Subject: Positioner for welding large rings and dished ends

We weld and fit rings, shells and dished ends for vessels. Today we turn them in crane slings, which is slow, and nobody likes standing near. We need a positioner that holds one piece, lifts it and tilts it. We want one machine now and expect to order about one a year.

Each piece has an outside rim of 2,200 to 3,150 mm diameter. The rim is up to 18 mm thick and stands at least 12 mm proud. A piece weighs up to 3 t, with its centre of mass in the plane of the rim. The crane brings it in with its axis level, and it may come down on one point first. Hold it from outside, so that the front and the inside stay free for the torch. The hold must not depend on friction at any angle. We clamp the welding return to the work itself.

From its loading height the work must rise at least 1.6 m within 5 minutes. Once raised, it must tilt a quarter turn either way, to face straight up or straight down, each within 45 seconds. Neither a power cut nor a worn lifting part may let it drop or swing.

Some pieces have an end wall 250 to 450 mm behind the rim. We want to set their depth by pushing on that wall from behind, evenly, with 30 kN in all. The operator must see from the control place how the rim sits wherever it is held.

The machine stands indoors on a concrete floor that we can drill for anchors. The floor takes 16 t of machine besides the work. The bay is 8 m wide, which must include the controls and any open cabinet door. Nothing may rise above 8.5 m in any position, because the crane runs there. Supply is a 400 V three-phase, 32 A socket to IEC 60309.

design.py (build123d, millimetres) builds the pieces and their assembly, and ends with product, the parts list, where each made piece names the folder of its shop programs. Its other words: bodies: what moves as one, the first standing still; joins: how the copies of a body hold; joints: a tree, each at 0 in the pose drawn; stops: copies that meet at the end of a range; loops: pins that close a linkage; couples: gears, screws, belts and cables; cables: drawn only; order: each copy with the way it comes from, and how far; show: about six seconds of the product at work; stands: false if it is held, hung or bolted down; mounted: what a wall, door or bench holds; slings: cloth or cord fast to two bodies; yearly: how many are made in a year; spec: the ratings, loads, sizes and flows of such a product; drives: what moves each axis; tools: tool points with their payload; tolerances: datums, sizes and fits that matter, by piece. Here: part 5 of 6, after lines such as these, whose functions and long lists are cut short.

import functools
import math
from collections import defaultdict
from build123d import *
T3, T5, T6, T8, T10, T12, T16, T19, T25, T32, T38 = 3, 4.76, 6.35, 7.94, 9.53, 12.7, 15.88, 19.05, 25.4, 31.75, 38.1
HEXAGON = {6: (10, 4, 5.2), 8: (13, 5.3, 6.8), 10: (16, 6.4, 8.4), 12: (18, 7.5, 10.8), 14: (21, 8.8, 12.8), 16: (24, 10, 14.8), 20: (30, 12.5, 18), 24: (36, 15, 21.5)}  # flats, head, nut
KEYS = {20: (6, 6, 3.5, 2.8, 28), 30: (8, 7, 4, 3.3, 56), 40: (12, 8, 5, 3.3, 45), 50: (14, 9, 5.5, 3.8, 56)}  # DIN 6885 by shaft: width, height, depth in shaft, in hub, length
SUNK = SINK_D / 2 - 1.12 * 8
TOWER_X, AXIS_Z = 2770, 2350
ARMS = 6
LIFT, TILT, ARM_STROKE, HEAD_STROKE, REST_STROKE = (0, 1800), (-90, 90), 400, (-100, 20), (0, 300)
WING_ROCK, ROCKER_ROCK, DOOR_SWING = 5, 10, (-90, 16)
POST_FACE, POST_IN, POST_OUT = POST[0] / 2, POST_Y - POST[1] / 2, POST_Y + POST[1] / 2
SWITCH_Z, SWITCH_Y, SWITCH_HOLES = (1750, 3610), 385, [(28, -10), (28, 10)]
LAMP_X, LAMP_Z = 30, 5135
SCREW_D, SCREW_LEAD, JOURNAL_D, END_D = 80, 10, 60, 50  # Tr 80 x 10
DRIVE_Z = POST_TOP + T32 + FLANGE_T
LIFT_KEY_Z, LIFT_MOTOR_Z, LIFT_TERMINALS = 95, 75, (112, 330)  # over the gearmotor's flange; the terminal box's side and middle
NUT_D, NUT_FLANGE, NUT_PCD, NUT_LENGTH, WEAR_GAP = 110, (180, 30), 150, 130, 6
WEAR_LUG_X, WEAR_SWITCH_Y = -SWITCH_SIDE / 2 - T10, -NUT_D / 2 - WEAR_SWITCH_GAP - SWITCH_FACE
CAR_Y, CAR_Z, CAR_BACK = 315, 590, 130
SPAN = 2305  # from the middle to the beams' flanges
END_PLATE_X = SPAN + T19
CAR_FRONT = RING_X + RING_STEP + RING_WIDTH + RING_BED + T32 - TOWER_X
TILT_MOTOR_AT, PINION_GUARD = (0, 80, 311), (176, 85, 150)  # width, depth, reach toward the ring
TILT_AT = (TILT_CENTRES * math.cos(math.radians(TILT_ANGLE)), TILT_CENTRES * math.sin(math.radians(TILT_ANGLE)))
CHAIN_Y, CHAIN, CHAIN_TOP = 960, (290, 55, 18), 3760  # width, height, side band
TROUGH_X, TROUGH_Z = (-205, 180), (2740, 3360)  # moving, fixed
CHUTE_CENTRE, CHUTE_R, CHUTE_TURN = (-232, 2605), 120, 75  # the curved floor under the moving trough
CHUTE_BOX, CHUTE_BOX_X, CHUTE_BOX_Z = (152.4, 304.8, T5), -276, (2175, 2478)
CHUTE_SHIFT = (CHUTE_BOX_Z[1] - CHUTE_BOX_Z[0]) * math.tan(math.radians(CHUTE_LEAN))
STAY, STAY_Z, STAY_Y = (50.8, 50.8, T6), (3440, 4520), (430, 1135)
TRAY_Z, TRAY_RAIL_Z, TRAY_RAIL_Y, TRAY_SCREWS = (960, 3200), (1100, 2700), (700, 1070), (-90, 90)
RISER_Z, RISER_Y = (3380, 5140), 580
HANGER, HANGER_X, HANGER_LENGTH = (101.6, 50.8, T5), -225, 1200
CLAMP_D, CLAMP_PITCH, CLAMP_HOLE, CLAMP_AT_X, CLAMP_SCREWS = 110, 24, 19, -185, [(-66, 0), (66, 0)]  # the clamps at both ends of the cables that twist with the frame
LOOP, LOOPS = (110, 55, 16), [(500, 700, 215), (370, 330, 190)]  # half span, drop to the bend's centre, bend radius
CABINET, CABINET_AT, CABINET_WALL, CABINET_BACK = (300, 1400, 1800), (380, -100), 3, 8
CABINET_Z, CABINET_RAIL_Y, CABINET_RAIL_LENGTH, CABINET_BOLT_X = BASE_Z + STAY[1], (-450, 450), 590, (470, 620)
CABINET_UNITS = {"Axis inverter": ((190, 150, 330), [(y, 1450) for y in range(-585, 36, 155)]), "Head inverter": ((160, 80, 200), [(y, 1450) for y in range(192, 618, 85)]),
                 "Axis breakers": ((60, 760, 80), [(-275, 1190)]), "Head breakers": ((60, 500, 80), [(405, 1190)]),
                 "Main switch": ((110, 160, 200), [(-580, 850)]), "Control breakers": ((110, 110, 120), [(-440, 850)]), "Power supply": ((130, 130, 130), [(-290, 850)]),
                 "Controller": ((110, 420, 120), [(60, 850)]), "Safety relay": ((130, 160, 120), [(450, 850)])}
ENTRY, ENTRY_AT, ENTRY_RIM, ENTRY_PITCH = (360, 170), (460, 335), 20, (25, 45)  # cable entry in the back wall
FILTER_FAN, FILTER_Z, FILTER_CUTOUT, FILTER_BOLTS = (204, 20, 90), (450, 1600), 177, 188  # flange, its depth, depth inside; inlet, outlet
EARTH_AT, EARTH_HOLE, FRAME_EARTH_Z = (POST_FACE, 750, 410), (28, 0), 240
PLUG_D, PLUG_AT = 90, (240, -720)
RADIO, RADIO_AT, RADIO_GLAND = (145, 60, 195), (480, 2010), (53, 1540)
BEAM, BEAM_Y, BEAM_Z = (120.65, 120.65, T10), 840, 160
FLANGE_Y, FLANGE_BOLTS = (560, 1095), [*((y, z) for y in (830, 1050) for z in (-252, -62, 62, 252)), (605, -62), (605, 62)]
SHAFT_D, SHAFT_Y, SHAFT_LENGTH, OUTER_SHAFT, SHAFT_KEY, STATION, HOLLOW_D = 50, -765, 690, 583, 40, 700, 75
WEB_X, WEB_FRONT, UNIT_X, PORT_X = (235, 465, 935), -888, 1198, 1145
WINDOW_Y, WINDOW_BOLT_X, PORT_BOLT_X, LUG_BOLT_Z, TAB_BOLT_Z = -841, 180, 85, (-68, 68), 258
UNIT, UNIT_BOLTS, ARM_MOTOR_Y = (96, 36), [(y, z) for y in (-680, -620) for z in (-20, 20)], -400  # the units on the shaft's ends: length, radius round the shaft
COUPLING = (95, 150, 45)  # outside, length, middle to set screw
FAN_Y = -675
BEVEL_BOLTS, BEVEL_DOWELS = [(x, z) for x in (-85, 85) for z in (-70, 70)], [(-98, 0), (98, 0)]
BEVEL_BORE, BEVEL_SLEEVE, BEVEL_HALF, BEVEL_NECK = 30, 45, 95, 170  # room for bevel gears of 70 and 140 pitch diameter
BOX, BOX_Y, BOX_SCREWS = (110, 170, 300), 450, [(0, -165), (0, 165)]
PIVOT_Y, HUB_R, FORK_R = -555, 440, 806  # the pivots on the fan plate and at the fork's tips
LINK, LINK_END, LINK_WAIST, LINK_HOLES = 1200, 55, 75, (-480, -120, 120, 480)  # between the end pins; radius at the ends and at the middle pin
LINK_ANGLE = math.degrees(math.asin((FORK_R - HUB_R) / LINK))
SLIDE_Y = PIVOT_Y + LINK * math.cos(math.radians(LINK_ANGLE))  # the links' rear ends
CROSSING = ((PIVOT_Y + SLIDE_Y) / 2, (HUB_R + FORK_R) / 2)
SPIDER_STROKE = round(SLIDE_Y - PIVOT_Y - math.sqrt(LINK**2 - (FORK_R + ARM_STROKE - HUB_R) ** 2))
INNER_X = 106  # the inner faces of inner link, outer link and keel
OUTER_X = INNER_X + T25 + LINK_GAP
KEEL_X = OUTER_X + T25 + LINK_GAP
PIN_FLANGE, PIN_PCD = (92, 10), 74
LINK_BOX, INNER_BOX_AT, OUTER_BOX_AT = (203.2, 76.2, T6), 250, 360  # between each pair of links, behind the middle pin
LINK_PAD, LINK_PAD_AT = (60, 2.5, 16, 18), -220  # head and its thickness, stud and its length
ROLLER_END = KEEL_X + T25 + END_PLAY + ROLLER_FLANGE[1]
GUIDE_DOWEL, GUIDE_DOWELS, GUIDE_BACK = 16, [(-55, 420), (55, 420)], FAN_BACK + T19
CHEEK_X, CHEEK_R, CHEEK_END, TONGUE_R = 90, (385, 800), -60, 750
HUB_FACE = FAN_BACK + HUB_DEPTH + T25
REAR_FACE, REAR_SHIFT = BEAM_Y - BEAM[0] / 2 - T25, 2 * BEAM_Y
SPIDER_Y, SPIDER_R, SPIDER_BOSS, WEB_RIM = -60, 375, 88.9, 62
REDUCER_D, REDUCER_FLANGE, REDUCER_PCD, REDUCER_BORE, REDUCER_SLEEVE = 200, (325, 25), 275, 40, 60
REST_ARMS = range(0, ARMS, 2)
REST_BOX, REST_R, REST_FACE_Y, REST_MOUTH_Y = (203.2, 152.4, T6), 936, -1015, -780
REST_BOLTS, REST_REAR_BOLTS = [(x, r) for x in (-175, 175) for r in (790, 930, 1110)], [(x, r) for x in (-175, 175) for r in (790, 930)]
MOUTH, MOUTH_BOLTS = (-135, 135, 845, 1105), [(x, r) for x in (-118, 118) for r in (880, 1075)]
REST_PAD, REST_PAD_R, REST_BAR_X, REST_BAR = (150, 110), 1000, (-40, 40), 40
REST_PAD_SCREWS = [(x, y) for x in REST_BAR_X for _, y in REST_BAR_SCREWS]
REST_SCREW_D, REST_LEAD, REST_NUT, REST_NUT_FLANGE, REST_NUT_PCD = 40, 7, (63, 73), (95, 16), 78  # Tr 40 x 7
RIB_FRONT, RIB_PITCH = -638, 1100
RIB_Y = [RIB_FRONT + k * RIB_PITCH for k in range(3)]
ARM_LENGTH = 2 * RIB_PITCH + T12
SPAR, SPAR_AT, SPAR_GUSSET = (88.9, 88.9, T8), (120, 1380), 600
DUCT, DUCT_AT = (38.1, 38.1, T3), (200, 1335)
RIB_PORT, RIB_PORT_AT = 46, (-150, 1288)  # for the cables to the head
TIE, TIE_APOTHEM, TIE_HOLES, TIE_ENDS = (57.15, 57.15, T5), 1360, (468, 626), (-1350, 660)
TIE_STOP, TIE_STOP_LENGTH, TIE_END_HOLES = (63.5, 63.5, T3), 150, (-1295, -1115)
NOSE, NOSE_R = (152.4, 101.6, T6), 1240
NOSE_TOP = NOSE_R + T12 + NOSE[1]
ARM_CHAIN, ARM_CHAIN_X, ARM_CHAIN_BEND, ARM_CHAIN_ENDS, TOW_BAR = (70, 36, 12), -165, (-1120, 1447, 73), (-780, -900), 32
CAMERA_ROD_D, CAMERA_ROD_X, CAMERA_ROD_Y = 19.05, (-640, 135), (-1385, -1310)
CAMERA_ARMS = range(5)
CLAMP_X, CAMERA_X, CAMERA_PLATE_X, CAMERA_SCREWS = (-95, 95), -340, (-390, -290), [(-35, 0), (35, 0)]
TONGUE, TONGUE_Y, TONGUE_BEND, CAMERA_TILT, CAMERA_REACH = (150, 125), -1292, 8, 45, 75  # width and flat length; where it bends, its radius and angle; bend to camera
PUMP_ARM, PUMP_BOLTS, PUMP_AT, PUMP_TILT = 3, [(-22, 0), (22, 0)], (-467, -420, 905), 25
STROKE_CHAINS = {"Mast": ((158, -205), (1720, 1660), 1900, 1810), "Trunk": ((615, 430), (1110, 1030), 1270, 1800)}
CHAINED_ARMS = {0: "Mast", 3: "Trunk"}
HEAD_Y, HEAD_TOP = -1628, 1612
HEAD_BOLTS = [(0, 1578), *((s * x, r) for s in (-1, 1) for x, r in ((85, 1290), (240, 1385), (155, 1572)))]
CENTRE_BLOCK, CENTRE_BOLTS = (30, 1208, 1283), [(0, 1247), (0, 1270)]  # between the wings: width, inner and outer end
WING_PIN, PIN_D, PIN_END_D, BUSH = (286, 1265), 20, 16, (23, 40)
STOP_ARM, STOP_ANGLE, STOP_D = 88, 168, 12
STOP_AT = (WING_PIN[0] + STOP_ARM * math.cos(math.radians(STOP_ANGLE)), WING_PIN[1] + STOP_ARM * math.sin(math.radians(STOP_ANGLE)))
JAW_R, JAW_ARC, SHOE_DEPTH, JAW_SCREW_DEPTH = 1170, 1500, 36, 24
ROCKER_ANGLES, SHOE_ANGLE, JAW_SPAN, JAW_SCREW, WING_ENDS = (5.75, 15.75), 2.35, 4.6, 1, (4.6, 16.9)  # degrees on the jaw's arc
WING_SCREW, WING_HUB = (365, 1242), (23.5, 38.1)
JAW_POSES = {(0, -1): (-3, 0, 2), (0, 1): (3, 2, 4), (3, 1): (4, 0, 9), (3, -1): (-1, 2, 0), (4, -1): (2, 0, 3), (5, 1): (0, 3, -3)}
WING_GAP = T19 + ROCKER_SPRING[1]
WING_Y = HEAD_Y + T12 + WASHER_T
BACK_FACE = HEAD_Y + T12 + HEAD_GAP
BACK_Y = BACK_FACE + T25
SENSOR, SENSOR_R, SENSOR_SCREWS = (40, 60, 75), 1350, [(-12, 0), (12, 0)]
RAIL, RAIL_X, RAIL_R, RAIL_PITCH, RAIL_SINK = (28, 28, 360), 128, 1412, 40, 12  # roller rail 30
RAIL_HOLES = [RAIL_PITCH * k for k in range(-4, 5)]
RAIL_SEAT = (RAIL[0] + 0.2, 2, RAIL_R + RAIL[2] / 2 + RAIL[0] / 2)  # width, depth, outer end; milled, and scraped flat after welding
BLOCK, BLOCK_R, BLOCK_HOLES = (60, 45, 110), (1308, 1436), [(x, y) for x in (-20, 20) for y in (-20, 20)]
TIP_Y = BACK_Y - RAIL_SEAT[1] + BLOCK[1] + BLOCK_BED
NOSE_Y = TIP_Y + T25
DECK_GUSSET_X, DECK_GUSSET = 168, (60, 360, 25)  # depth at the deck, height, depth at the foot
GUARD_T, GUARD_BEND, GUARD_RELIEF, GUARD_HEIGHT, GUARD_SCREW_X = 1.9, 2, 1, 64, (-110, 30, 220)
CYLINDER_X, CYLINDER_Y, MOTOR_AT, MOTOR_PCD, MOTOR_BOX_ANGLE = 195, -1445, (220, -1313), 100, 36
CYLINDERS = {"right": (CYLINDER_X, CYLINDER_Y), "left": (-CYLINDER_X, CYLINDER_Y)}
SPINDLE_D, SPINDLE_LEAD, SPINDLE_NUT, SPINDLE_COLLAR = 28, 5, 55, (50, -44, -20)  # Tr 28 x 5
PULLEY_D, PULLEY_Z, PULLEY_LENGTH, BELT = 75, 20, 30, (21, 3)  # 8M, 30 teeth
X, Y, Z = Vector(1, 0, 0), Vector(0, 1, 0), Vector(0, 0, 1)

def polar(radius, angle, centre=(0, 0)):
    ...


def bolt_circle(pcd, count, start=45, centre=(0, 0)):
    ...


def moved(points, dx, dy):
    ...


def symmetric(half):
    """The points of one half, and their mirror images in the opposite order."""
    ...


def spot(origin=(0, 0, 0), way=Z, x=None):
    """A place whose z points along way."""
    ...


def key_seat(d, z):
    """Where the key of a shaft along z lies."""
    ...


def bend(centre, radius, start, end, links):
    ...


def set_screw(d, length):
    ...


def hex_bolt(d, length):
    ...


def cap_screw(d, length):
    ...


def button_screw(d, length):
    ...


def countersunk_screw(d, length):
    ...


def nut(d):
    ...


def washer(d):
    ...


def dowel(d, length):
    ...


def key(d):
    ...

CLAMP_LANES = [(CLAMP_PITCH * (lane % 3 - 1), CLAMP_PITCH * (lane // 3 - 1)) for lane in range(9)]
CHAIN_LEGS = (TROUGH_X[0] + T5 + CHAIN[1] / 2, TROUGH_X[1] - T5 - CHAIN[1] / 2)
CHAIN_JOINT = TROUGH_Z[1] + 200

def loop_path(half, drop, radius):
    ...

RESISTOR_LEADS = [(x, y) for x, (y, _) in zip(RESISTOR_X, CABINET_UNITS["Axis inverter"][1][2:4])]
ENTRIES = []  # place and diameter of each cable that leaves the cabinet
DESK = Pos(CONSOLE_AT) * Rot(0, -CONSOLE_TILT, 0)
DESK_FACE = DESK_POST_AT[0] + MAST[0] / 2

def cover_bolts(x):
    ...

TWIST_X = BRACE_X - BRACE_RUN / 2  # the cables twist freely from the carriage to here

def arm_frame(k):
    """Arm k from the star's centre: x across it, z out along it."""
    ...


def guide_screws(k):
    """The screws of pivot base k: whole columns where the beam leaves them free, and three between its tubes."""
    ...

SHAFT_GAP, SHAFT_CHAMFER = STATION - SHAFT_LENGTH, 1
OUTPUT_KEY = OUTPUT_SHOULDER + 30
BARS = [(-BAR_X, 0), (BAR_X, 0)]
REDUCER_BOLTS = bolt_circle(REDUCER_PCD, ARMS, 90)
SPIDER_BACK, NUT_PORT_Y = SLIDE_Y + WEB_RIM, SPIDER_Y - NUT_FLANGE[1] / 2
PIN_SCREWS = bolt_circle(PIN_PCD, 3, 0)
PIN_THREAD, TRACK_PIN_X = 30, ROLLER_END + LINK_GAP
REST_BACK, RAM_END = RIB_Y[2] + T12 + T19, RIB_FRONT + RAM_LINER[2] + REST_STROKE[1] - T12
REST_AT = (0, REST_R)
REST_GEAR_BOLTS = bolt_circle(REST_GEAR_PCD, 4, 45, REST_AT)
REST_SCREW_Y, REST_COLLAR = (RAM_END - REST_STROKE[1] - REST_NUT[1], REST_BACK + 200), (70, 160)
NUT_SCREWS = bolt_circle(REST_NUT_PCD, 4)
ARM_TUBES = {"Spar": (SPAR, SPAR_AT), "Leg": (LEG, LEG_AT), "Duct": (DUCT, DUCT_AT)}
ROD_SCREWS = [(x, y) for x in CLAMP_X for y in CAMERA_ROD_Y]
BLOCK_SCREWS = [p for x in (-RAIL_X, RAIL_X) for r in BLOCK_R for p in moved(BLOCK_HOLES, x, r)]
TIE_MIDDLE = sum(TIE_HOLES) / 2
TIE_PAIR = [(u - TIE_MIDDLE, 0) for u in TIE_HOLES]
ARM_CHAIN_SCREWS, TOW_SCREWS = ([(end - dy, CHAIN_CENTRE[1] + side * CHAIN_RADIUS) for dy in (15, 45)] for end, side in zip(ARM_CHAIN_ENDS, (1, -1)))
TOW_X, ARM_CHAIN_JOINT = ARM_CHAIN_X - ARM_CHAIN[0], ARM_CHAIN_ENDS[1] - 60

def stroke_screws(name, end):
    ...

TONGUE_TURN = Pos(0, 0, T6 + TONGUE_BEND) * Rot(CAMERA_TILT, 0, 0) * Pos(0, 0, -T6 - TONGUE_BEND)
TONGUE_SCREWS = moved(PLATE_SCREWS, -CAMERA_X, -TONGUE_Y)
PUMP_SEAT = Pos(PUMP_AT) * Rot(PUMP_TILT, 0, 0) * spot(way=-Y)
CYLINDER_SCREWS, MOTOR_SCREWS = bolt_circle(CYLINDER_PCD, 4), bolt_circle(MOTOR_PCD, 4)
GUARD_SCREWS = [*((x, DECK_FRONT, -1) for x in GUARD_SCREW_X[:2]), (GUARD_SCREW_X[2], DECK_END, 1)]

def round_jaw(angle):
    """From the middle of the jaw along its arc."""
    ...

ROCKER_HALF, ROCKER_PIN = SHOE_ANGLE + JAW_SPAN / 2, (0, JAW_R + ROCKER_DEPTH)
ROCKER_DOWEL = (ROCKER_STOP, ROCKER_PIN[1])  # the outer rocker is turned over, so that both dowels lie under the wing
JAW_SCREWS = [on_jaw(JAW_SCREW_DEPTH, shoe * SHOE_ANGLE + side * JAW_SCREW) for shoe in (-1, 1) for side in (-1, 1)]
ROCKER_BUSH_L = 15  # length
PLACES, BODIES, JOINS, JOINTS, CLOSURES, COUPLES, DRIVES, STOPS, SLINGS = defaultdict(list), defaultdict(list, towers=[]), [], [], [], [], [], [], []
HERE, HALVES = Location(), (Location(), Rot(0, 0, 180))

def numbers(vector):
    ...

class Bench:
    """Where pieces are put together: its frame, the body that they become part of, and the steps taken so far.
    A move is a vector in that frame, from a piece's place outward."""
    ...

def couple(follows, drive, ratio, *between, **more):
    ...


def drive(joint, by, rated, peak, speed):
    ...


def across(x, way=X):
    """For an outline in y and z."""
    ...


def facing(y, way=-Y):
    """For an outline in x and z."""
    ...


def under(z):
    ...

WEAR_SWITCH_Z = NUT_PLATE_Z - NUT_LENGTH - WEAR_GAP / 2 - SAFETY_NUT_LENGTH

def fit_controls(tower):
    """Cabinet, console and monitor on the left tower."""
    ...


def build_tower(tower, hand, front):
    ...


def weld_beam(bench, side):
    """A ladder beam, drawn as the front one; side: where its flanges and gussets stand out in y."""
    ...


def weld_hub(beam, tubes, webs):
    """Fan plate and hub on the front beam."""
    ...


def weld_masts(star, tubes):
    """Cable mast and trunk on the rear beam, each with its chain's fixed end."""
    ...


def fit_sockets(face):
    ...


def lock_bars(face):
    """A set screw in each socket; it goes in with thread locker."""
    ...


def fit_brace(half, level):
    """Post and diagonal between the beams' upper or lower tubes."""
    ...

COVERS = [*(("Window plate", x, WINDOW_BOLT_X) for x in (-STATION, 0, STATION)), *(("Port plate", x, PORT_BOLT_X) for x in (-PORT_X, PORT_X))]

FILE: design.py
def lock_coupling(middle):
    """Two set screws on the keys; they go in with thread locker."""
    screw, (_, height, depth, *_) = COUPLING[2], KEYS[SHAFT_D]
    middle.screws(set_screw(10, 20), spot((SHAFT_D / 2 - depth + height + 20, 0, 0), X, Z), [(-screw, 0), (screw, 0)])

def fit_line_shaft(beam):
    """Bevel gearbox, shafts, motor, reducer and screw on the front beam."""
    line = beam.at(Pos(0, SHAFT_Y, 0))
    shaft, output, centre = line.at(body="line shaft"), line.at(spot(way=Y), "bevel output"), beam.at(spot(way=Y))
    _, sleeve, output_shaft = line.step([line.copy("Bevel gearbox"), shaft.copy("Bevel input sleeve", spot(way=X, x=Z)), output.copy("Bevel output shaft")], -350 * Y)
    line.screws(hex_bolt(10, 35), facing(FAN_Y - SHAFT_Y - 14), BEVEL_BOLTS)
    output.put(key(REDUCER_BORE), key_seat(REDUCER_BORE, OUTPUT_KEY), 15 * X, 200 * Z)
    _, hollow, screw = centre.step([centre.copy("Spider reducer"), centre.copy("Reducer sleeve", body=output.body), centre.copy("Spider screw", body="spider screw")], 200 * Z)
    centre.screws(hex_bolt(20, 60), Pos(0, 0, HUB_FACE + REDUCER_FLANGE[1]), REDUCER_BOLTS)
    units = []
    for way, case, unit_sleeve in ((-X, "Arm gearbox", "Arm output sleeve"), (X, "Cam switch", "Cam switch sleeve")):
        half = shaft.at(spot(way=way, x=Z))
        behind = half.way(Y).dot(Y) * Y
        for name, start, length, turn in (("Inner shaft", SHAFT_GAP / 2, SHAFT_LENGTH, HERE), ("Line shaft", STATION + SHAFT_GAP / 2, OUTER_SHAFT, under(OUTER_SHAFT))):
            keyed = half.aside(Pos(0, 0, start) * turn)
            keyed.put(name)
            keyed.step([keyed.copy(key(d), key_seat(d, z)) for d, z in ((BEVEL_BORE, SHAFT_KEY), (SHAFT_D, length - SHAFT_KEY))], 15 * X)
            half.fit(keyed, (UNIT_X + 30 - start) * Z, 200 * behind)
            if start < STATION:
                half.put("Coupling", Pos(0, 0, STATION), 72 * Z, -250 * behind)
        lock_coupling(half.at(Pos(0, 0, STATION)))
        face = spot(UNIT_X * way, way, Y)
        servo = [line.copy("Arm gearmotor", face * Pos(ARM_MOTOR_Y - SHAFT_Y, 0, UNIT[0]))] if way.X < 0 else []
        units.append(line.step([*servo, half.copy(unit_sleeve, Pos(0, 0, UNIT_X)), line.copy(case, face)], 100 * way, 200 * Y))
        line.screws(hex_bolt(10, 40), face * under(-T25), moved(UNIT_BOLTS, -SHAFT_Y, 0))
    for name, middle, bolt in COVERS:
        beam.put(name, facing(WINDOW_Y + T12) * Pos(middle, 0), -100 * Y)
    beam.screws(hex_bolt(12, 25), facing(WINDOW_Y), [p for _, middle, bolt in COVERS for p in moved(cover_bolts(bolt), middle, 0)])
    beam.screws(hex_bolt(12, 16), facing(BEAM[0] / 2 - BEAM_Y), [(x + dx, z) for x in (-PORT_X, PORT_X) for dx in (-PORT_BOLT_X, PORT_BOLT_X) for z in (-TAB_BOLT_Z, TAB_BOLT_Z)])  # spare fixing points
    centre.joint("spider screw", "hinge", "frame", Z, (0, 0, HUB_FACE))
    line.joint(output.body, "hinge", "frame", Y)
    line.joint(shaft.body, "hinge", "frame", X)
    couple(output.body, "spider screw", 10, hollow, screw, unit=True)
    couple(shaft.body, output.body, 2, sleeve, output_shaft, unit=True)
    drive("arms", units[0][:2], 250000, 320000, 3.1)  # 3 kW through three gearboxes of 88% and a screw of 30%; each arm gets 13 kN when closed and 35 kN when open
    return screw


def along_link(turn):
    """From the middle pin along the inner (1) or the outer (-1) links."""
    return Pos(0, *CROSSING) * Rot(turn * LINK_ANGLE, 0, 0)


def both_faces(x, thickness):
    """A plate on each side of the arm, outward from x, and the way out."""
    return (across(x), X), (across(-x - thickness), -X)


def weld_links(pair, box, box_at, x, pads=False):
    """Two links and the box between them; they are welded on mandrels through their bores."""
    spacer = pair.put(box, across(-x) * Pos(box_at, 0))
    for face, way in both_faces(x, T25):
        link = pair.weld("Link", face, 30 * way, spacer)
        for y in (-LINK / 2, 0, LINK / 2):
            pair.join("press", "Link bush", spot((x + T25) * way + y * Y, way), 30 * way, link)
        if pads:
            pair.put("Link pad", spot(x * way + LINK_PAD_AT * Y, -way), -25 * way)
    return pair


def fit_pivots(bench, x, r, draw=60, inward=0):
    for way in (X, -X):
        seat = bench.at(spot((x * way.X, PIVOT_Y, r), way, Y))
        then = [-inward * way.X * Y] if inward else []
        seat.put("Pivot pin", HERE, draw * Z, *then)
        seat.screws(hex_bolt(8, 30), Pos(0, 0, PIN_FLANGE[1]), PIN_SCREWS, *then, draw=draw - 25)


def fit_pin(axis, name, half, *then, clear=5, draw=35):
    """A through pin with a washer at each end; the screws go in with thread locker."""
    axis.put(name, across(0), (2 * half + clear) * X, *then)
    for way in (X, -X):
        axis.put("Large end washer", spot(half * way, way), (draw - 25) * way, *then)
        axis.put(hex_bolt(12, 30), spot((half + T5) * way, way), draw * way, *then)


def fit_scissor(bench, k):
    """Base, lugs and both pairs of links of arm k."""
    inner, outer = f"inner links {k + 1}", f"outer links {k + 1}"
    unit = bench.aside()
    base = unit.put("Guide base", facing(GUIDE_BACK))
    for face, _ in both_faces(OUTER_X, T25):
        unit.weld("Pivot lug", face * Pos(PIVOT_Y, HUB_R), 30 * Y, base)
    if k in REST_ARMS:
        tongue = unit.weld("Rest tongue", facing(GUIDE_BACK), 30 * Z, base)
        middle = unit.weld("Cheek web", Pos(0, 0, sum(CHEEK_R) / 2 + 20), 30 * Y, tongue)
        for face, _ in both_faces(CHEEK_X, T12):
            unit.weld("Rest cheek", face, 450 * Z, base, tongue, middle)
    unit.fit(weld_links(unit.aside(along_link(1), inner), "Inner link box", INNER_BOX_AT, INNER_X, k in REST_ARMS), 600 * Y)
    fit_pivots(unit, OUTER_X + T25, HUB_R)
    unit.fit(weld_links(unit.aside(along_link(-1), outer), "Outer link box", OUTER_BOX_AT, OUTER_X), 1300 * Y)
    fit_pin(unit.at(Pos(0, *CROSSING), outer), "Cross pin", KEEL_X)
    bench.fit(unit, 400 * Y)
    bench.screws(cap_screw(12, 50), facing(FAN_Y), guide_screws(k))
    bench.joint(inner, "hinge", "frame", X, (0, PIVOT_Y, HUB_R))
    bench.joint(outer, "hinge", inner, X, (0, *CROSSING))
    bench.loop((outer, "spider"), X, (0, SLIDE_Y, HUB_R))


def fit_spider(beam, screw):
    """The spider slides on two bars, and draws the rear ends of all outer links."""
    fit_sockets(beam.at(facing(HUB_FACE, Y)))
    beam.step([beam.copy("Guide bar", facing(0, Y) * Pos(*at)) for at in BARS], 1200 * Y)
    lock_bars(beam.at(facing(HUB_FACE, Y)))
    spider = beam.aside(body="spider")
    front, webs = spider.put("Spider front", facing(SPIDER_Y, Y)), []
    for arm in (spider.at(arm_frame(k)) for k in range(ARMS)):
        webs.append(arm.weld("Spider web", across(-T19 / 2), 30 * Y, front))
        JOINS.append([arm.put("Spider boss", spot((0, SLIDE_Y, HUB_R), X), 150 * X, 150 * Y), webs[-1], "weld"])
    back = spider.weld("Spider back", facing(SPIDER_BACK, Y), 30 * Y, *webs)
    for holder, y, way in ((front, SPIDER_Y, -Y), (back, SPIDER_BACK + T19, Y)):
        for at in BARS:
            spider.join("press", "Bar bush", facing(y, way) * Pos(*at), 90 * way, holder)
    spider_nut = spider.put("Spider nut", facing(SPIDER_Y, Y), -140 * Y)
    spider.screws(hex_bolt(16, 60), facing(SPIDER_Y - NUT_FLANGE[1]), bolt_circle(NUT_PCD, ARMS, 0))
    beam.fit(spider, 900 * Y)  # the nut is wound on by turning the screw
    for k in range(ARMS):
        fit_pin(beam.at(arm_frame(k) * Pos(0, SLIDE_Y, HUB_R), spider.body), "Cross pin", KEEL_X, 300 * Y)
    beam.joint("arms", "slide", "frame", -Y, (0, SPIDER_Y, 0), spider.body, range=(0, SPIDER_STROKE))
    couple("spider screw", "arms", 360 / SCREW_LEAD, screw, spider_nut, unit=True)


# ---------------------------------------------------------------- arms, rests and heads
def weld_arm(bench, k):
    ribs = [bench.put("Rib", facing(RIB_Y[0] + T12))]
    ribs += [bench.put(name, facing(y + T12), 30 * Y) for name, y in zip(("Middle rib", "Rib"), RIB_Y[1:])]
    tubes = {name: [bench.weld(name, spot((x, RIB_FRONT, r), Y), (ARM_LENGTH + 30) * Y, *ribs) for x, r in symmetric([at])] for name, (_, at) in ARM_TUBES.items()}
    for (face, _), spar in zip(both_faces(SPAR_AT[0] - SPAR[0] / 2 - T12, T12), tubes["Spar"]):
        bench.weld("Spar gusset", face * Pos(RIB_FRONT + T12, 0), 350 * Z, ribs[0], spar)
    floor = bench.weld("Nose plate", Pos(0, 0, NOSE_R), -30 * Y, ribs[0])
    nose = bench.weld("Nose tube", spot((0, NOSE_Y, NOSE_TOP - NOSE[1] / 2), Y), -30 * Y, ribs[0], floor)
    webs = [bench.weld("Nose web", face, 30 * Z, floor, nose, ribs[0]) for face, _ in both_faces(NOSE[0] / 2, T10)]
    tip = bench.weld("Tip plate", facing(NOSE_Y), -30 * Y, nose, floor, *webs)
    bench.weld("Yoke", Pos(0, 0, NOSE_R - T25), -30 * Z, floor, tip)
    bench.weld("Chain bracket", across(ARM_CHAIN_X), -30 * Y, ribs[0])
    if k in REST_ARMS:
        straps = [bench.weld("Beam strap", facing(y), -350 * Z, rib) for y, rib in zip((RIB_FRONT + T12 + T10, *RIB_Y[1:]), ribs)]
        bench.weld("Rest beam", spot((0, RIB_FRONT, REST_R), Y), -350 * Z, *straps)
    for face, _ in both_faces(KEEL_X, T25):
        bench.weld("Keel", face * Pos(0, FORK_R), -150 * Z, *ribs[:2])
    if k == PUMP_ARM:
        pump = bench.at(PUMP_SEAT)
        pump.weld("Pump bracket", Pos(0, 0, -T10), -30 * X, tubes["Leg"][1])
        pump.put("Pump gearmotor", HERE, 30 * Z)
        pump.screws(hex_bolt(8, 20), under(-T10), PUMP_BOLTS)
    if k in CHAINED_ARMS:
        for y, way in ((RIB_FRONT, -Y), (RIB_FRONT + ARM_LENGTH, Y)):
            bench.join("press", "Duct bush", spot((-DUCT_AT[0], y, DUCT_AT[1]), way), 20 * way, tubes["Duct"][1])
    else:
        bench.join("press", "Rib grommet", facing(RIB_FRONT) * Pos(*RIB_PORT_AT), -20 * Y, ribs[0])
    if CHAINED_ARMS.get(k) == "Trunk":
        (_, x), (_, r), _, _ = STROKE_CHAINS["Trunk"]
        bench.weld("Trunk lug", across(x - T5), 30 * X, bench.weld("Trunk arm", Pos(0, 0, r + 50), 30 * Y, ribs[2]))


def fit_rest(arm, k):
    """A ram in the arm's fork, which a screw from the rear sets against the work's end wall."""
    body, screw_body = f"rest {k + 1}", f"rest screw {k + 1}"
    guide = arm.aside()
    base = guide.put("Rest base", facing(RIB_FRONT))
    box = guide.weld("Rest box", facing(RIB_FRONT - T12) * Pos(*REST_AT), -30 * Y, base)
    guide.weld("Rest flange", facing(REST_MOUTH_Y), -30 * Y, box)
    mouth = guide.put("Rest mouth", facing(REST_MOUTH_Y - T12), -30 * Y)
    guide.screws(hex_bolt(12, 25), facing(REST_MOUTH_Y - 2 * T12), MOUTH_BOLTS)
    seats = (base, RIB_FRONT, Y), (mouth, REST_MOUTH_Y - 2 * T12, -Y)
    liner, _ = (guide.join("press", "Ram liner", facing(y, way) * Pos(*REST_AT), 40 * way, holder) for holder, y, way in seats)
    ram = arm.aside(body=body)
    pipe = ram.put("Rest ram", facing(RAM_END) * Pos(*REST_AT))
    tail = facing(RAM_END, Y) * Pos(*REST_AT)
    ram.weld("Ram end", tail, 30 * Y, pipe)
    ram.weld("Rest face", facing(REST_FACE_Y), -30 * Y, pipe)
    pad = ram.at(facing(REST_FACE_Y - T12) * Pos(0, REST_PAD_R))
    pad.put("Rest pad", HERE, 30 * Z)
    pad.step([pad.copy("Rest bar", Pos(x, 0, T19)) for x in REST_BAR_X], 30 * Z)
    pad.screws(cap_screw(8, 50), Pos(0, 0, 2 * T19), REST_PAD_SCREWS)
    guide.fit(ram, -750 * Y)
    end, flange = guide.at(tail, body), Pos(0, 0, T12 + T10 + REST_NUT_FLANGE[1])
    STOPS.append({"joint": body, "at": REST_STROKE[1], "between": [end.put("Ram stop", Pos(0, 0, T12), 30 * Z), liner]})
    rest_nut = end.put("Rest nut", flange, 70 * Z)
    end.screws(hex_bolt(8, 40), flange, NUT_SCREWS)
    arm.fit(guide, -1250 * Y)
    arm.screws(hex_bolt(12, 25), facing(RIB_FRONT - T12), REST_BOLTS, apart=400 * X)
    unit = arm.aside()
    gearmotor, screw, _ = unit.step([unit.copy("Rest gearmotor"), unit.copy("Rest screw", spot((0, 0, REST_R), Y), screw_body), unit.copy("Rest motor box")])
    length = REST_BACK - REST_SCREW_Y[0] + 10
    unit.put("Rest back", facing(REST_BACK), -length * Y)
    unit.screws(hex_bolt(10, 35), facing(REST_BACK - T19), REST_GEAR_BOLTS)
    arm.fit(unit, length * Y)  # the screw is wound into its nut
    arm.screws(hex_bolt(12, 30), facing(REST_BACK, Y), REST_REAR_BOLTS)
    arm.joint(body, "slide", arm.body, -Y, (0, RIB_FRONT, REST_R), range=REST_STROKE)
    arm.joint(screw_body, "hinge", arm.body, Y, (0, REST_BACK, REST_R))
    couple(screw_body, body, 360 / REST_LEAD, screw, rest_nut, unit=True)
    drive(body, [gearmotor, screw], 12000, 18000, 5.7)  # 0.37 kW through a worm gearbox of 65% and a screw of 30%


def fit_camera(bench):
    rods = NOSE_R - CAMERA_ROD_D
    bench.step([bench.copy("Camera rod", Pos(0, y, rods + CAMERA_ROD_D / 2)) for y in CAMERA_ROD_Y], -30 * Z)
    bench.put("Rod plate", Pos(0, 0, rods - T10), -30 * Z)
    bench.screws(hex_bolt(8, 40), under(rods - T10), [(x, -y) for x, y in ROD_SCREWS])
    holder = bench.at(Pos(CAMERA_X, TONGUE_Y, rods) * Rot(0, 180, 0))
    holder.put("Camera plate", HERE, 30 * Z)
    holder.screws(cap_screw(6, 25), Pos(0, 0, T6), TONGUE_SCREWS)
    seat = holder.at(TONGUE_TURN * Pos(0, CAMERA_REACH, T6))
    seat.step([seat.copy("Camera"), seat.copy("Camera dome")], 30 * Z)
    seat.screws(button_screw(6, 16), under(-T6), CAMERA_SCREWS)


def swung(at, angle):
    """Turned about a pin at (x, r)."""
    return Pos(at[0], 0, at[1]) * Rot(0, angle, 0) * Pos(-at[0], 0, -at[1])


def rocks(bench, on, at, swing, angle, spring, stop):
    """A hinge that a disc spring holds, and that stands at an angle between its two stops."""
    ends = -swing - angle, swing - angle
    bench.joint(bench.body, "hinge", on, Y, (at[0], WING_Y + T10, at[1]), range=ends, holds_by=spring)
    STOPS.extend({"joint": bench.body, "at": end, "between": stop} for end in ends)


def fit_wing(head, k, side, head_plate):
    """A wing with its two rockers; the left one is made of the same pieces, turned over."""
    hand, (angle, *tips) = "right" if side > 0 else "left", (-side * a for a in JAW_POSES.get((k, side), (0, 0, 0)))
    layer = lambda y, thickness, way=side: facing(y + thickness) if way > 0 else facing(y, Y)
    pin, stop_at, screw = ((side * x, r) for x, r in (WING_PIN, STOP_AT, WING_SCREW))
    inside, rear = WING_Y + T10, WING_Y + T10 + WING_GAP
    seat = facing(BACK_FACE) * Pos(*pin)
    head.put("Wing pin", seat, -30 * Y)
    spring = head.put("Disc spring", seat, -80 * Y)
    head.put("Thrust ring", seat, -80 * Y)
    wing = head.aside(swung(pin, angle), f"{hand} wing {k + 1}")
    back, front = wing.put("Wing", layer(rear, T10)), wing.copy("Wing", layer(WING_Y, T10))
    for place, along, tip, way in zip(("inner", "outer"), ROCKER_ANGLES, tips, (side, -side)):
        station = wing.at(swung((0, JAW_R - JAW_ARC), side * along))
        JOINS.append([front, station.join("press", "Rocker pin", facing(rear) * Pos(*ROCKER_PIN), -20 * Y, back), "press"])
        presser = station.put("Rocker spring", facing(rear) * Pos(*ROCKER_PIN), -40 * Y)
        rocker = station.aside(swung(ROCKER_PIN, tip), f"{hand} {place} rocker {k + 1}")
        core = rocker.put("Rocker", layer(inside, T19, way))
        rocker.join("press", "Rocker bush", facing(inside + (T19 + ROCKER_BUSH_L) / 2) * Pos(*ROCKER_PIN), -25 * Y, core)
        peg = rocker.join("press", dowel(STOP_D, 28), facing(inside + T19) * Pos(way * ROCKER_DOWEL[0], ROCKER_DOWEL[1]), -25 * Y, core)
        rocker.put("Jaw lip", layer(inside + T19, T10), 20 * Y)
        rocker.step([rocker.copy("Jaw shoe", layer(WING_Y, T10) * round_jaw(shoe * SHOE_ANGLE)) for shoe in (-1, 1)], -20 * Y)
        rocker.screws(button_screw(8, 40), facing(WING_Y), JAW_SCREWS)
        station.fit(rocker, -50 * Y)
        rocks(rocker, wing.body, ROCKER_PIN, ROCKER_ROCK, tip, [presser, core], [peg, front])
    wing.step([wing.copy(name, facing(rear) * Pos(*at)) for name, at in (("Wing hub", pin), ("Wing spacer", screw))], -40 * Y)
    wing.step([front], -20 * Y)
    wing.join("press", "Wing bush", facing(rear + T10) * Pos(*pin), -45 * Y, back, front)
    stop = wing.join("press", dowel(STOP_D, 50), facing(rear + T10) * Pos(*stop_at), -45 * Y, back, front)
    wing.screws(button_screw(8, 50), facing(WING_Y), [screw])
    wing.screws(nut(8), facing(rear + T10, Y), [(-screw[0], screw[1])])
    head.fit(wing, -80 * Y)
    head.put("Thrust washer", facing(WING_Y) * Pos(*pin), -25 * Y)
    rocks(wing, head.body, pin, WING_ROCK, angle, [spring, back], [stop, head_plate])


ARM_CHAIN_PLANE = across(ARM_CHAIN_X - ARM_CHAIN[0] / 2)


def fit_head(arm, k):
    body, motor_body = f"head {k + 1}", f"head motor {k + 1}"
    head = arm.aside(body=body)
    back = head.put("Back plate", facing(BACK_FACE, Y))
    deck = head.weld("Deck", Pos(0, 0, HEAD_TOP), 30 * Z, back)
    for face, _ in both_faces(DECK_GUSSET_X, T12):
        head.weld("Deck gusset", face * Pos(BACK_Y, HEAD_TOP), 400 * Y, back, deck)
    head.weld("Tow bar", across(TOW_X - T10), 30 * Y, back)
    head.put("Arm chain end", ARM_CHAIN_PLANE, 100 * Y)
    head.screws(cap_screw(6, 20), across(TOW_X - T10, -X), [(-y, r) for y, r in TOW_SCREWS])
    rails = head.at(facing(BACK_Y - RAIL_SEAT[1], Y))
    for x in (-RAIL_X, RAIL_X):
        _, *carriages = rails.step([rails.copy("Rail", Pos(x, RAIL_R)), *(rails.copy("Rail carriage", Pos(x, r), arm.body) for r in BLOCK_R)], -400 * Y)
        for n, shifts in enumerate(((117, 100), (0, 100), (0, -16))):  # the carriages are pushed off three screws at a time
            pushed = {carriage: numbers(rails.way(shift * Y)) for carriage, shift in zip(carriages, shifts) if shift}
            rails.screws(cap_screw(8, 35), Pos(x, RAIL_R, RAIL[1] - RAIL_SINK), [(0, z) for z in RAIL_HOLES[3 * n:3 * n + 3]], draw=60, aside=pushed)
    front = head.aside()
    face = front.put("Head plate", facing(HEAD_Y + T12))
    front.put("Centre block", facing(HEAD_Y + T12 + T19), 30 * Y)
    front.screws(hex_bolt(10, 30), facing(HEAD_Y), CENTRE_BOLTS)
    for side in (1, -1):
        fit_wing(head, k, side, face)
    head.step([head.copy("Head spacer", facing(BACK_FACE) * Pos(*p)) for p in HEAD_BOLTS], -60 * Y)
    head.fit(front, -70 * Y)
    head.screws(hex_bolt(10, 80), facing(HEAD_Y), HEAD_BOLTS)

    for hand, at in CYLINDERS.items():
        seat, spindle_body = head.at(Pos(*at, HEAD_TOP)), f"{hand} spindle {k + 1}"
        _, spindle, rod, _ = seat.step([seat.copy("Head cylinder"), seat.copy("Spindle", body=spindle_body), *(seat.copy(name, body=arm.body) for name in ("Cylinder rod", "Load cell"))], -60 * Z, 100 * Y, -400 * Z)
        seat.screws(countersunk_screw(8, 35), Pos(0, 0, T16 - SUNK), CYLINDER_SCREWS)
        driven = seat.at(body=spindle_body).wheel("Pulley", 20, PULLEY_Z, PULLEY_LENGTH, 8)
        seat.joint(spindle_body, "hinge", body, Z)
        couple(spindle_body, body, 360 / SPINDLE_LEAD, spindle, rod, unit=True)
    geared = head.at(Pos(*MOTOR_AT, HEAD_TOP))
    gearmotor = geared.step([geared.copy("Head gearmotor"), geared.copy("Head motor shaft", body=motor_body)], -100 * Z)
    geared.screws(washer(8), Pos(0, 0, T16), MOTOR_SCREWS)
    geared.screws(hex_bolt(8, 30), Pos(0, 0, T16 + 2), MOTOR_SCREWS)
    pulley = geared.at(body=motor_body).wheel("Pulley", 20, PULLEY_Z, PULLEY_LENGTH, 8)
    belt, = head.step([head.copy("Belt", Pos(0, 0, HEAD_TOP))], in_place="wound")  # it goes on with the pulleys
    head.put("Belt guard", under(HEAD_TOP + GUARD_HEIGHT), 100 * Z)
    for x, y, side in GUARD_SCREWS:
        head.screws(button_screw(6, 12), spot((x, y + side * GUARD_T, HEAD_TOP + T16 / 2), side * Y), [(0, 0)])
    arm.fit(head, 450 * Z)
    arm.pour("Carriage bed", *(facing(TIP_Y) * Pos(x, 0) for x in (-RAIL_X, RAIL_X)))
    arm.step([arm.copy(cap_screw(8, 35), facing(NOSE_Y, Y) * Pos(*p)) for p in BLOCK_SCREWS], 75 * Y, -8 * X, 325 * Y, 400 * Z)
    arm.screws(hex_bolt(16, 50), under(NOSE_R - T25), [(x, -y) for x, y in CYLINDERS.values()])
    switch = arm.at(facing(TIP_Y) * Pos(0, SENSOR_R))
    switch.put("Head sensor", HERE, 150 * Z)
    switch.screws(cap_screw(5, 25), Pos(0, 0, 10), SENSOR_SCREWS, draw=150)

    arm.joint(body, "slide", arm.body, Z, (0, BACK_Y, RAIL_R), range=HEAD_STROKE)
    geared.joint(motor_body, "hinge", body, Z)
    couple(motor_body, spindle_body, None, pulley, driven, belt=belt)  # the belt turns both spindles
    drive(body, gearmotor, 32000, 48000, 3.6)  # 77 N m through a belt of 97% and screws of 35%; a jaw grips with 10 kN, and the lowest carries 9.8 kN of the work as well


def build_arm(star, k):
    place = star.at(arm_frame(k), f"arm {k + 1}")
    arm = place.aside()
    weld_arm(arm, k)
    for y in RIB_Y[::2]:
        ear = arm.at(Rot(0, 180 / ARMS, 0) * Pos(-TIE_MIDDLE, 0, TIE_APOTHEM))
        ear.put("Tie guide", facing(y + T12, Y), 100 * Z)
        ear.screws(hex_bolt(16, 30), facing(y), TIE_PAIR)
    fit_head(arm, k)
    arm.put("Arm chain", ARM_CHAIN_PLANE, 350 * Z)
    arm.screws(button_screw(6, 16), across(ARM_CHAIN_X + T6), ARM_CHAIN_SCREWS, then=300 * Y)
    if k in CAMERA_ARMS:
        fit_camera(arm)
    if k in REST_ARMS:
        fit_rest(arm, k)
    place.fit(arm, 600 * Z)
    fit_pivots(place, KEEL_X + T25, FORK_R, 230, 110)
    track = place.at(Pos(0, SLIDE_Y, FORK_R), f"inner links {k + 1}")
    for way in (X, -X):
        roller = track.aside(spot(ROLLER_END * way, way))
        roller.join("press", "Roller bush", HERE, 70 * Z, roller.put("Track roller"))
        track.fit(roller, 240 * way, -110 * Z)
    fit_pin(track, "Track pin", TRACK_PIN_X, 120 * Y, clear=130 if k in CHAINED_ARMS else 5, draw=160)
    place.joint(place.body, "hinge", f"outer links {k + 1}", X, (0, PIVOT_Y, FORK_R))
    place.loop((place.body, track.body), X, (0, SLIDE_Y, FORK_R), type="slot", along=[0, 1, 0])
    if name := CHAINED_ARMS.get(k):
        (_, x), _, _, y = STROKE_CHAINS[name]
        place.put(f"{name} chain", facing(y), 200 * Y)
        place.screws(cap_screw(6, 20), across(x - T5, -X), [(-y, r) for y, r in stroke_screws(name, 1)])


def fit_ties(star, k):
    """Each tie is bolted to arm k and slides in the guide of the arm before it."""
    side = star.at(arm_frame(k) * Rot(0, -180 / ARMS, 0) * Pos(0, 0, TIE_APOTHEM), f"arm {k + 1}")
    ear = side.at(Pos(TIE_MIDDLE, 0, 0))
    for y in RIB_Y[::2]:
        middle = y + T12 + T19 + TIE[0] / 2
        ear.put("Tie spacer", facing(y + T12, Y), 100 * Z)
        tie = side.aside(spot((TIE_ENDS[0], middle, 0), X))
        tie.put("Tie bar")
        tie.step([tie.copy("Tie bush", spot((0, 0, u - TIE_ENDS[0]), X)) for u in TIE_HOLES], 220 * Z)
        if y == RIB_FRONT:
            pin = TIE_END_HOLES[0] - TIE_ENDS[0]
            tie.put("Tie sleeve", spot((0, 0, pin), X), -80 * Z)
            tie.put("Tie stop", HERE, -160 * Z)
            tie.screws(hex_bolt(10, 80), spot((-TIE_STOP[0] / 2, 0, pin), -X), [(0, 0)])
            tie.screws(nut(10), spot((TIE_STOP[0] / 2, 0, pin), X), [(0, 0)])
        side.fit(tie, 65 * Y, 400 * Z)
        ear.screws(hex_bolt(16, 110), facing(y), TIE_PAIR, then=Vector(polar(300, 360 / ARMS)))
        ear.screws(nut(16), facing(middle + TIE[0] / 2, Y), TIE_PAIR)


SITE = Bench()
TOWERS = {"right": SITE.at(Pos(TOWER_X, 0, 0)), "left": SITE.at(Pos(-TOWER_X, 0, 0) * Rot(0, 0, 180))}
STAR = SITE.at(Pos(0, 0, AXIS_Z), "frame")


def build():
    build_tower(TOWERS["right"], "right", -1)
    build_tower(TOWERS["left"], "left", 1)
    fit_controls(TOWERS["left"])
    front, rear = STAR.aside(), STAR.aside()
    weld_hub(front, *weld_beam(front, -1))
    screw = fit_line_shaft(front)
    for k in range(ARMS):
        fit_scissor(front.at(arm_frame(k)), k)
    fit_spider(front, screw)
    STAR.fit(front, -1900 * Y)
    tubes, _ = weld_beam(rear.at(Pos(0, REAR_SHIFT, 0)), 1)
    rear.weld("Rear plate", facing(REAR_FACE + T25), -30 * Y, *tubes)
    weld_masts(rear, tubes)
    fit_sockets(rear.at(facing(REAR_FACE)))  # they float in their bolts' play until the bars are in
    STAR.fit(rear, 1200 * Y)
    for half in map(STAR.at, HALVES):
        half.screws(hex_bolt(24, 80), across(SPAN, -X), symmetric(FLANGE_BOLTS), apart=700 * X)
        half.screws(nut(24), across(END_PLATE_X + T32), symmetric(FLANGE_BOLTS))
    lock_bars(STAR.at(facing(REAR_FACE)))
    for half in (STAR, STAR.at(Rot(0, 180, 0))):
        for level in (-1, 1):
            fit_brace(half, level)
    for k in range(ARMS):
        build_arm(STAR, k)
    for k in range(ARMS):
        fit_ties(STAR, k)


build()


# ================================================================ cables
CABLES = []
POWER, SIGNAL, BUS, EARTH = "#2b2c30 rubber", "#55585e rubber", "#2f8a4a rubber", "#7fae2c rubber"


def cable(d, finish, *legs):
    """Each leg is a bench and the corners that the cable passes on its body; every corner is rounded."""
    path = [(bench.body, Vector(bench.point(*p))) for bench, points in legs for p in points]
    through = [(*path[0], path[1][1] - path[0][1])]
    for (_, a), (body, p), (_, b) in zip(path, path[1:], path[2:]):
        reach = min(8 * d + 30, 0.48 * (p - a).length, 0.48 * (b - p).length)
        through += [(body, p - reach * (p - a).normalized(), p - a), (body, p + reach * (b - p).normalized(), b - p)]
    through.append((*path[-1], path[-1][1] - path[-2][1]))
    CABLES.append({"d": d, "finish": finish, "through": [[body, [round(v, 1) for v in p], numbers(way.normalized())] for body, p, way in through]})


LEFT, RIGHT = TOWERS["left"], TOWERS["right"]
FRONT = {"left": 1, "right": -1}
GREASE = "#1b1b1d rubber"

def from_cabinet(d, finish, unit, *legs, n=0):
    """A cable from the underside of a unit, through the next free place in the entry plate."""
    (depth, _, height), where = CABINET_UNITS[unit]
    x, y, z = CABINET_AT[0], CABINET_AT[1] + where[n][0], CABINET_Z + where[n][1] - height / 2
    row, column = divmod(len(ENTRIES), 12)
    place = ENTRY_PITCH[0] * (column - 5.5), ENTRY_PITCH[1] * (row - 1)
    ENTRIES.append((place, d))
    out_y, out_z, door = CABINET_AT[1] + ENTRY_AT[0] + place[0], CABINET_Z + ENTRY_AT[1] + place[1], x + 240
    cable(d, finish, (LEFT, [(x + depth / 2, y, z), (x + depth / 2, y, z - 70), (door, y, z - 160), (door, out_y, out_z), (x + 20, out_y, out_z), (x - 100, out_y, out_z)]), *legs)


def up_tower(hand, y, top=TRAY_Z[1] - 50):
    """Up the left tower's tray, or along the floor and up behind the right tower's braces."""
    if hand == "left":
        return [(LEFT, [(150, y - 150, 740), (150, y, 900), (150, y, top)])]
    lane = y + CHAIN_Y
    return [(LEFT, [(230, lane + 200, 560), (220, lane, 15)]), (RIGHT, [(150, -lane, 15), (150, y / 2, 750), (150, y / 2, top - 600), (150, y, top)])]


def through_chain(hand, y):
    """Through the lift chain and its chute, to the bight under the chute's box."""
    tower, (near, far), out = TOWERS[hand], CHAIN_LEGS, y - FRONT[hand] * CHUTE_SHIFT * 1.4
    arch = [(x, y, z) for x, z in bend(((near + far) / 2, CHAIN_TOP), (far - near) / 2 + 3, -45, 225, 6)]
    low, high = CHUTE_BOX_Z
    chute = [(near, y, CHUTE_CENTRE[1] + 10), (CHUTE_BOX_X + 20, y, high), (CHUTE_BOX_X, out, high - 1.4 * (high - low))]
    return [*up_tower(hand, y), (tower, [(far, y, CHAIN_JOINT - 100)]), (tower.at(body=f"{hand} carriage"), arch + chute)]


def up_riser(hand, lane, top):
    x, y, tray_y = TROUGH_X[1] + STAY[0] + 25, FRONT[hand] * (RISER_Y + lane), FRONT[hand] * (CHAIN_Y - 125 + lane / 2)
    return [*up_tower(hand, tray_y, 2950), (TOWERS[hand], [(x, tray_y, 3080), (x, y, RISER_Z[0] - 120), (x, y, top)])]


def wire_towers():
    lines = {"left": [*(("Head inverter", n, 13, POWER) for n in (3, 4, 5)), ("Axis inverter", 4, 18, POWER), ("Control breakers", 0, 12, SIGNAL), ("Safety relay", 0, 12, SIGNAL), ("Controller", 0, 9, BUS)],
             "right": [*(("Head inverter", n, 13, POWER) for n in (0, 1, 2)), ("Control breakers", 0, 12, SIGNAL), ("Controller", 0, 9, BUS), ("Main switch", 0, 8, EARTH), ("Head breakers", 0, 12, POWER)]}
    for n, (hand, front) in enumerate(FRONT.items()):
        tower, side = TOWERS[hand], -front
        carriage = tower.at(Pos(0, 0, AXIS_Z), f"{hand} carriage")

        def to_carriage(lane):
            """Through the lift chain and the carriage's clamp."""
            y, (dx, dz) = front * (CHAIN_Y - 85 + CLAMP_PITCH * lane), CLAMP_LANES[lane]
            x = CLAMP_AT_X + dx
            return [*through_chain(hand, y), (carriage, [(x - 40, y / 2 + 70 * front, -300), (x, front * (500 + dz), dz), (x, front * (110 - dx), dz)])]

        for lane, (unit, number, d, finish) in enumerate(lines[hand]):
            dx, dz = CLAMP_LANES[lane]
            twist = [(side * (TWIST_X + 160), dx, dz), (side * (TWIST_X - 150 - dx), dx, dz), (side * (TWIST_X - 150 - dx), BOX_Y - dx, dz), (side * (END_PLATE_X - BOX[0]), BOX_Y - dx, dz)]
            from_cabinet(d, finish, unit, *to_carriage(lane), (carriage, [(CAR_FRONT - 40, front * -dx, dz)]), (STAR, twist), n=number)
        wear = [(-120, WEAR_SWITCH_Y - 90, 110), (WEAR_LUG_X + 30, WEAR_SWITCH_Y - 90, 90), (WEAR_LUG_X + 30, WEAR_SWITCH_Y - 60, WEAR_SWITCH_Z), (WEAR_LUG_X + 30, WEAR_SWITCH_Y + 10, WEAR_SWITCH_Z)]
        from_cabinet(6, SIGNAL, "Safety relay", *to_carriage(7), (carriage, wear))
        y, z = front * LIFT_TERMINALS[1], DRIVE_Z + LIFT_MOTOR_Z
        from_cabinet(18, POWER, "Axis inverter", *up_riser(hand, -20, z), (tower, [(300, y, z), (LIFT_TERMINALS[0], y, z)]), n=n)
        y = front * (SWITCH_Y - 20)
        low = [*up_tower(hand, front * (CHAIN_Y - 135), SWITCH_Z[0] - 250), (tower, [(300, front * (CHAIN_Y - 135), SWITCH_Z[0] - 150)])]
        for z, way in zip(SWITCH_Z, (low, up_riser(hand, 0, SWITCH_Z[1] - 80))):
            from_cabinet(6, SIGNAL, "Safety relay", *way, (tower, [(330, y + 150 * front, z - 40), (240, y, z), (POST_FACE + 46, y, z)]))
    y = -POST_OUT - 115
    from_cabinet(7, SIGNAL, "Control breakers", *up_riser("right", 20, LAMP_Z), (RIGHT, [(150, y, LAMP_Z), (LAMP_X + 25, y, LAMP_Z)]))

    def looped(size):
        hanging = [(HANGER_X, u, z - CAR_Z - T12) for u, z in loop_path(*size)[-2:0:-2]]
        return [(HANGER_X, -size[0], 120 - CAR_Z), *hanging, (HANGER_X, size[0], 100 - CAR_Z)]

    for hand, lane, way, d, finish, unit, n in (("right", -111, looped(LOOPS[0]), 18, POWER, "Axis inverter", 2), ("right", 109, looped(LOOPS[1]), 12, SIGNAL, "Safety relay", 0),
                                                ("left", 111, [], 18, POWER, "Axis inverter", 3), ("left", -109, [], 12, SIGNAL, "Safety relay", 0)):
        beside = 25 * (finish == SIGNAL)
        y = TILT_AT[0] + beside
        terminals = [(-205, 430, beside - 290), (-205, y, beside - 290), (-240, y, -120), (CAR_FRONT + TILT_MOTOR_AT[2] - 157, y, -120)]
        from_cabinet(d, finish, unit, *through_chain(hand, FRONT[hand] * CHAIN_Y + lane), (TOWERS[hand].at(Pos(0, 0, AXIS_Z), f"{hand} carriage"), way + terminals), n=n)
    x, y, z = Vector(EARTH_AT) + Vector(*EARTH_HOLE, T12 + HEXAGON[8][1])
    stud = [(x + 90, y, z + 130), (x, y, z + 130), (x, y, z)]
    from_cabinet(8, EARTH, "Main switch", (LEFT, stud))
    from_cabinet(8, EARTH, "Main switch", (LEFT, [(260, 400, 560), (260, 190, 15)]), (RIGHT, [(x + 90, -190, 15), (x + 90, y, 15), *stud]))

    for unit, y in (("Controller", -260), ("Safety relay", -230)):
        from_cabinet(10, SIGNAL, unit, (LEFT.at(DESK), [(-120, y, -40), (0, y, -40)]))
    from_cabinet(7, POWER, "Controller", (LEFT, [(230, 620, 900), (215, 680, 1200), (DESK_FACE + T10, 680, 1200)]))
    x, y = PLUG_AT
    from_cabinet(24, POWER, "Main switch", (LEFT, [(x, 150, 500), (x, -200, 14), (x, y + 250, 14), (x, y + 120, PLUG_D / 2), (x, y, PLUG_D / 2)]))


def wire_cabinet():
    """Links between the tops of the units, each in its own plane x; a lane leads from the lower row to the upper."""
    cabinet = LEFT.at(Pos(*CABINET_AT, CABINET_Z))
    tops, feet = ({name: [(y, z + s * size[2] / 2) for y, z in where] for name, (size, where) in CABINET_UNITS.items()} for s in (1, -1))

    def link(d, finish, x, start, end, lane=None):
        (a, low), (b, high), rise = start, end, 7 * d + 10
        step = math.copysign(26, (lane or b) - a), math.copysign(26, b - (lane or a))
        a, b, level = a + step[0], b - step[1], max(low, high) + rise
        between = [(a, low + rise), (lane, low + rise), (lane, level)] if lane else [(a, level)]
        cable(d, finish, (cabinet, [(x, y, z) for y, z in ((a, low), *between, (b, level), (b, high))]))

    (switch,), (fuses,), (supply,), (controller,), (relay,) = (tops[name] for name in ("Main switch", "Control breakers", "Power supply", "Controller", "Safety relay"))
    axes, heads = tops["Axis inverter"], tops["Head inverter"]
    link(14, POWER, 35, switch, relay)
    link(8, POWER, 60, switch, fuses)
    link(8, POWER, 60, fuses, supply)
    link(8, SIGNAL, 80, supply, fuses)
    link(6, SIGNAL, 100, fuses, controller)
    link(5, SIGNAL, 110, fuses, relay)
    link(6, SIGNAL, 80, controller, relay)
    for row, inverters, d, dy, y in (("Axis breakers", "Axis inverter", 12, -40, 60), ("Head breakers", "Head inverter", 8, 40, relay[0] + 40)):
        (_, foot), (_, top) = feet[row][0], tops[row][0]
        turn = [(52, relay[0] + dy, foot - 110), (52, y, foot - 110)] if y != relay[0] + dy else []
        cable(14, POWER, (cabinet, [(52, relay[0] + dy, relay[1]), *turn, (52, y, foot)]))
        for y, z in feet[inverters]:
            cable(d, POWER, (cabinet, [(40, y + 25, top), (40, y + 25, z)]))
    inverters = axes + heads
    for d, finish, x, source, lane in ((6, BUS, 112, controller, -676), (7, SIGNAL, 88, fuses, -686)):  # fieldbus; 24 V for brakes and encoders
        link(d, finish, x, source, axes[0], lane)
        for pair in zip(inverters, inverters[1:]):
            link(d, finish, x, *pair)
    link(6, SIGNAL, 125, relay, heads[-1], 676)  # safe torque off, two channels
    for pair in zip(inverters[::-1], inverters[-2::-1]):
        link(6, SIGNAL, 125, *pair)
    for (x, y), (_, z) in zip(RESISTOR_LEADS, axes[2:4]):
        cable(10, POWER, (cabinet, [(170, y, z), (170, y, z + 60), (x, y, z + 120), (x, y, CABINET[2])]))
    (depth, width, height), ((y, z),) = CABINET_UNITS["Controller"]
    y, wall = y - width / 3, FILTER_FAN[2] / 2 - CABINET[1] / 2
    cable(5, SIGNAL, (cabinet, [(depth, y, z - height / 2), (depth, y, z - 200), (depth, wall, z - 200), (depth, wall, FILTER_Z[0] + FILTER_CUTOUT / 2 - 1)]))
    x, y, z, (gland_x, gland_z) = RADIO_AT[0] - CABINET_AT[0] + RADIO[0] / 2 + 18, CABINET[1] / 2, RADIO_AT[1] - CABINET_Z, RADIO_GLAND
    outside = [(x, y + 30, z - 30), (x + 70, y + 30, z - 30), (x + 70, y + 40, z - 180), (gland_x, y + 70, z - 180), (gland_x, y + 70, gland_z)]
    inside = [(gland_x, y + 10, gland_z), (gland_x, y - 32, gland_z), (gland_x, y - 32, relay[1] + 70), (gland_x + 40, relay[0] + 60, relay[1] + 70), (gland_x + 40, relay[0] + 60, relay[1])]
    cable(7, SIGNAL, (cabinet, outside + inside))


def wire_frame():
    servo = -UNIT_X - UNIT[0] - 330
    for side, d, finish, end in ((-1, 18, POWER, [(-2050, ARM_MOTOR_Y, 82), (servo, ARM_MOTOR_Y, 82)]), (1, 9, SIGNAL, [(2000, -450, 0), *((UNIT_X + 50, y, 0) for y in (-450, UNIT_BOLTS[-1][0] + 50))])):
        x = side * (SPAN - 60)
        cable(d, finish, (STAR, [(x, BOX_Y, -BOX[2] / 2), (x, BOX_Y, -300), (x, -250, -290), *end]))
        cable(8, EARTH, (STAR, [(x, BOX_Y, BOX[2] / 2), (x, BOX_Y, FRAME_EARTH_Z), (side * (END_PLATE_X - HEXAGON[8][1]), BOX_Y, FRAME_EARTH_Z)]))
    cable(9, POWER, (STAR, [(x, y, -85) for x, y in symmetric([(SPAN - 60, BOX_Y + BOX[1] / 2), (SPAN - 60, BEAM_Y + 30)])]))
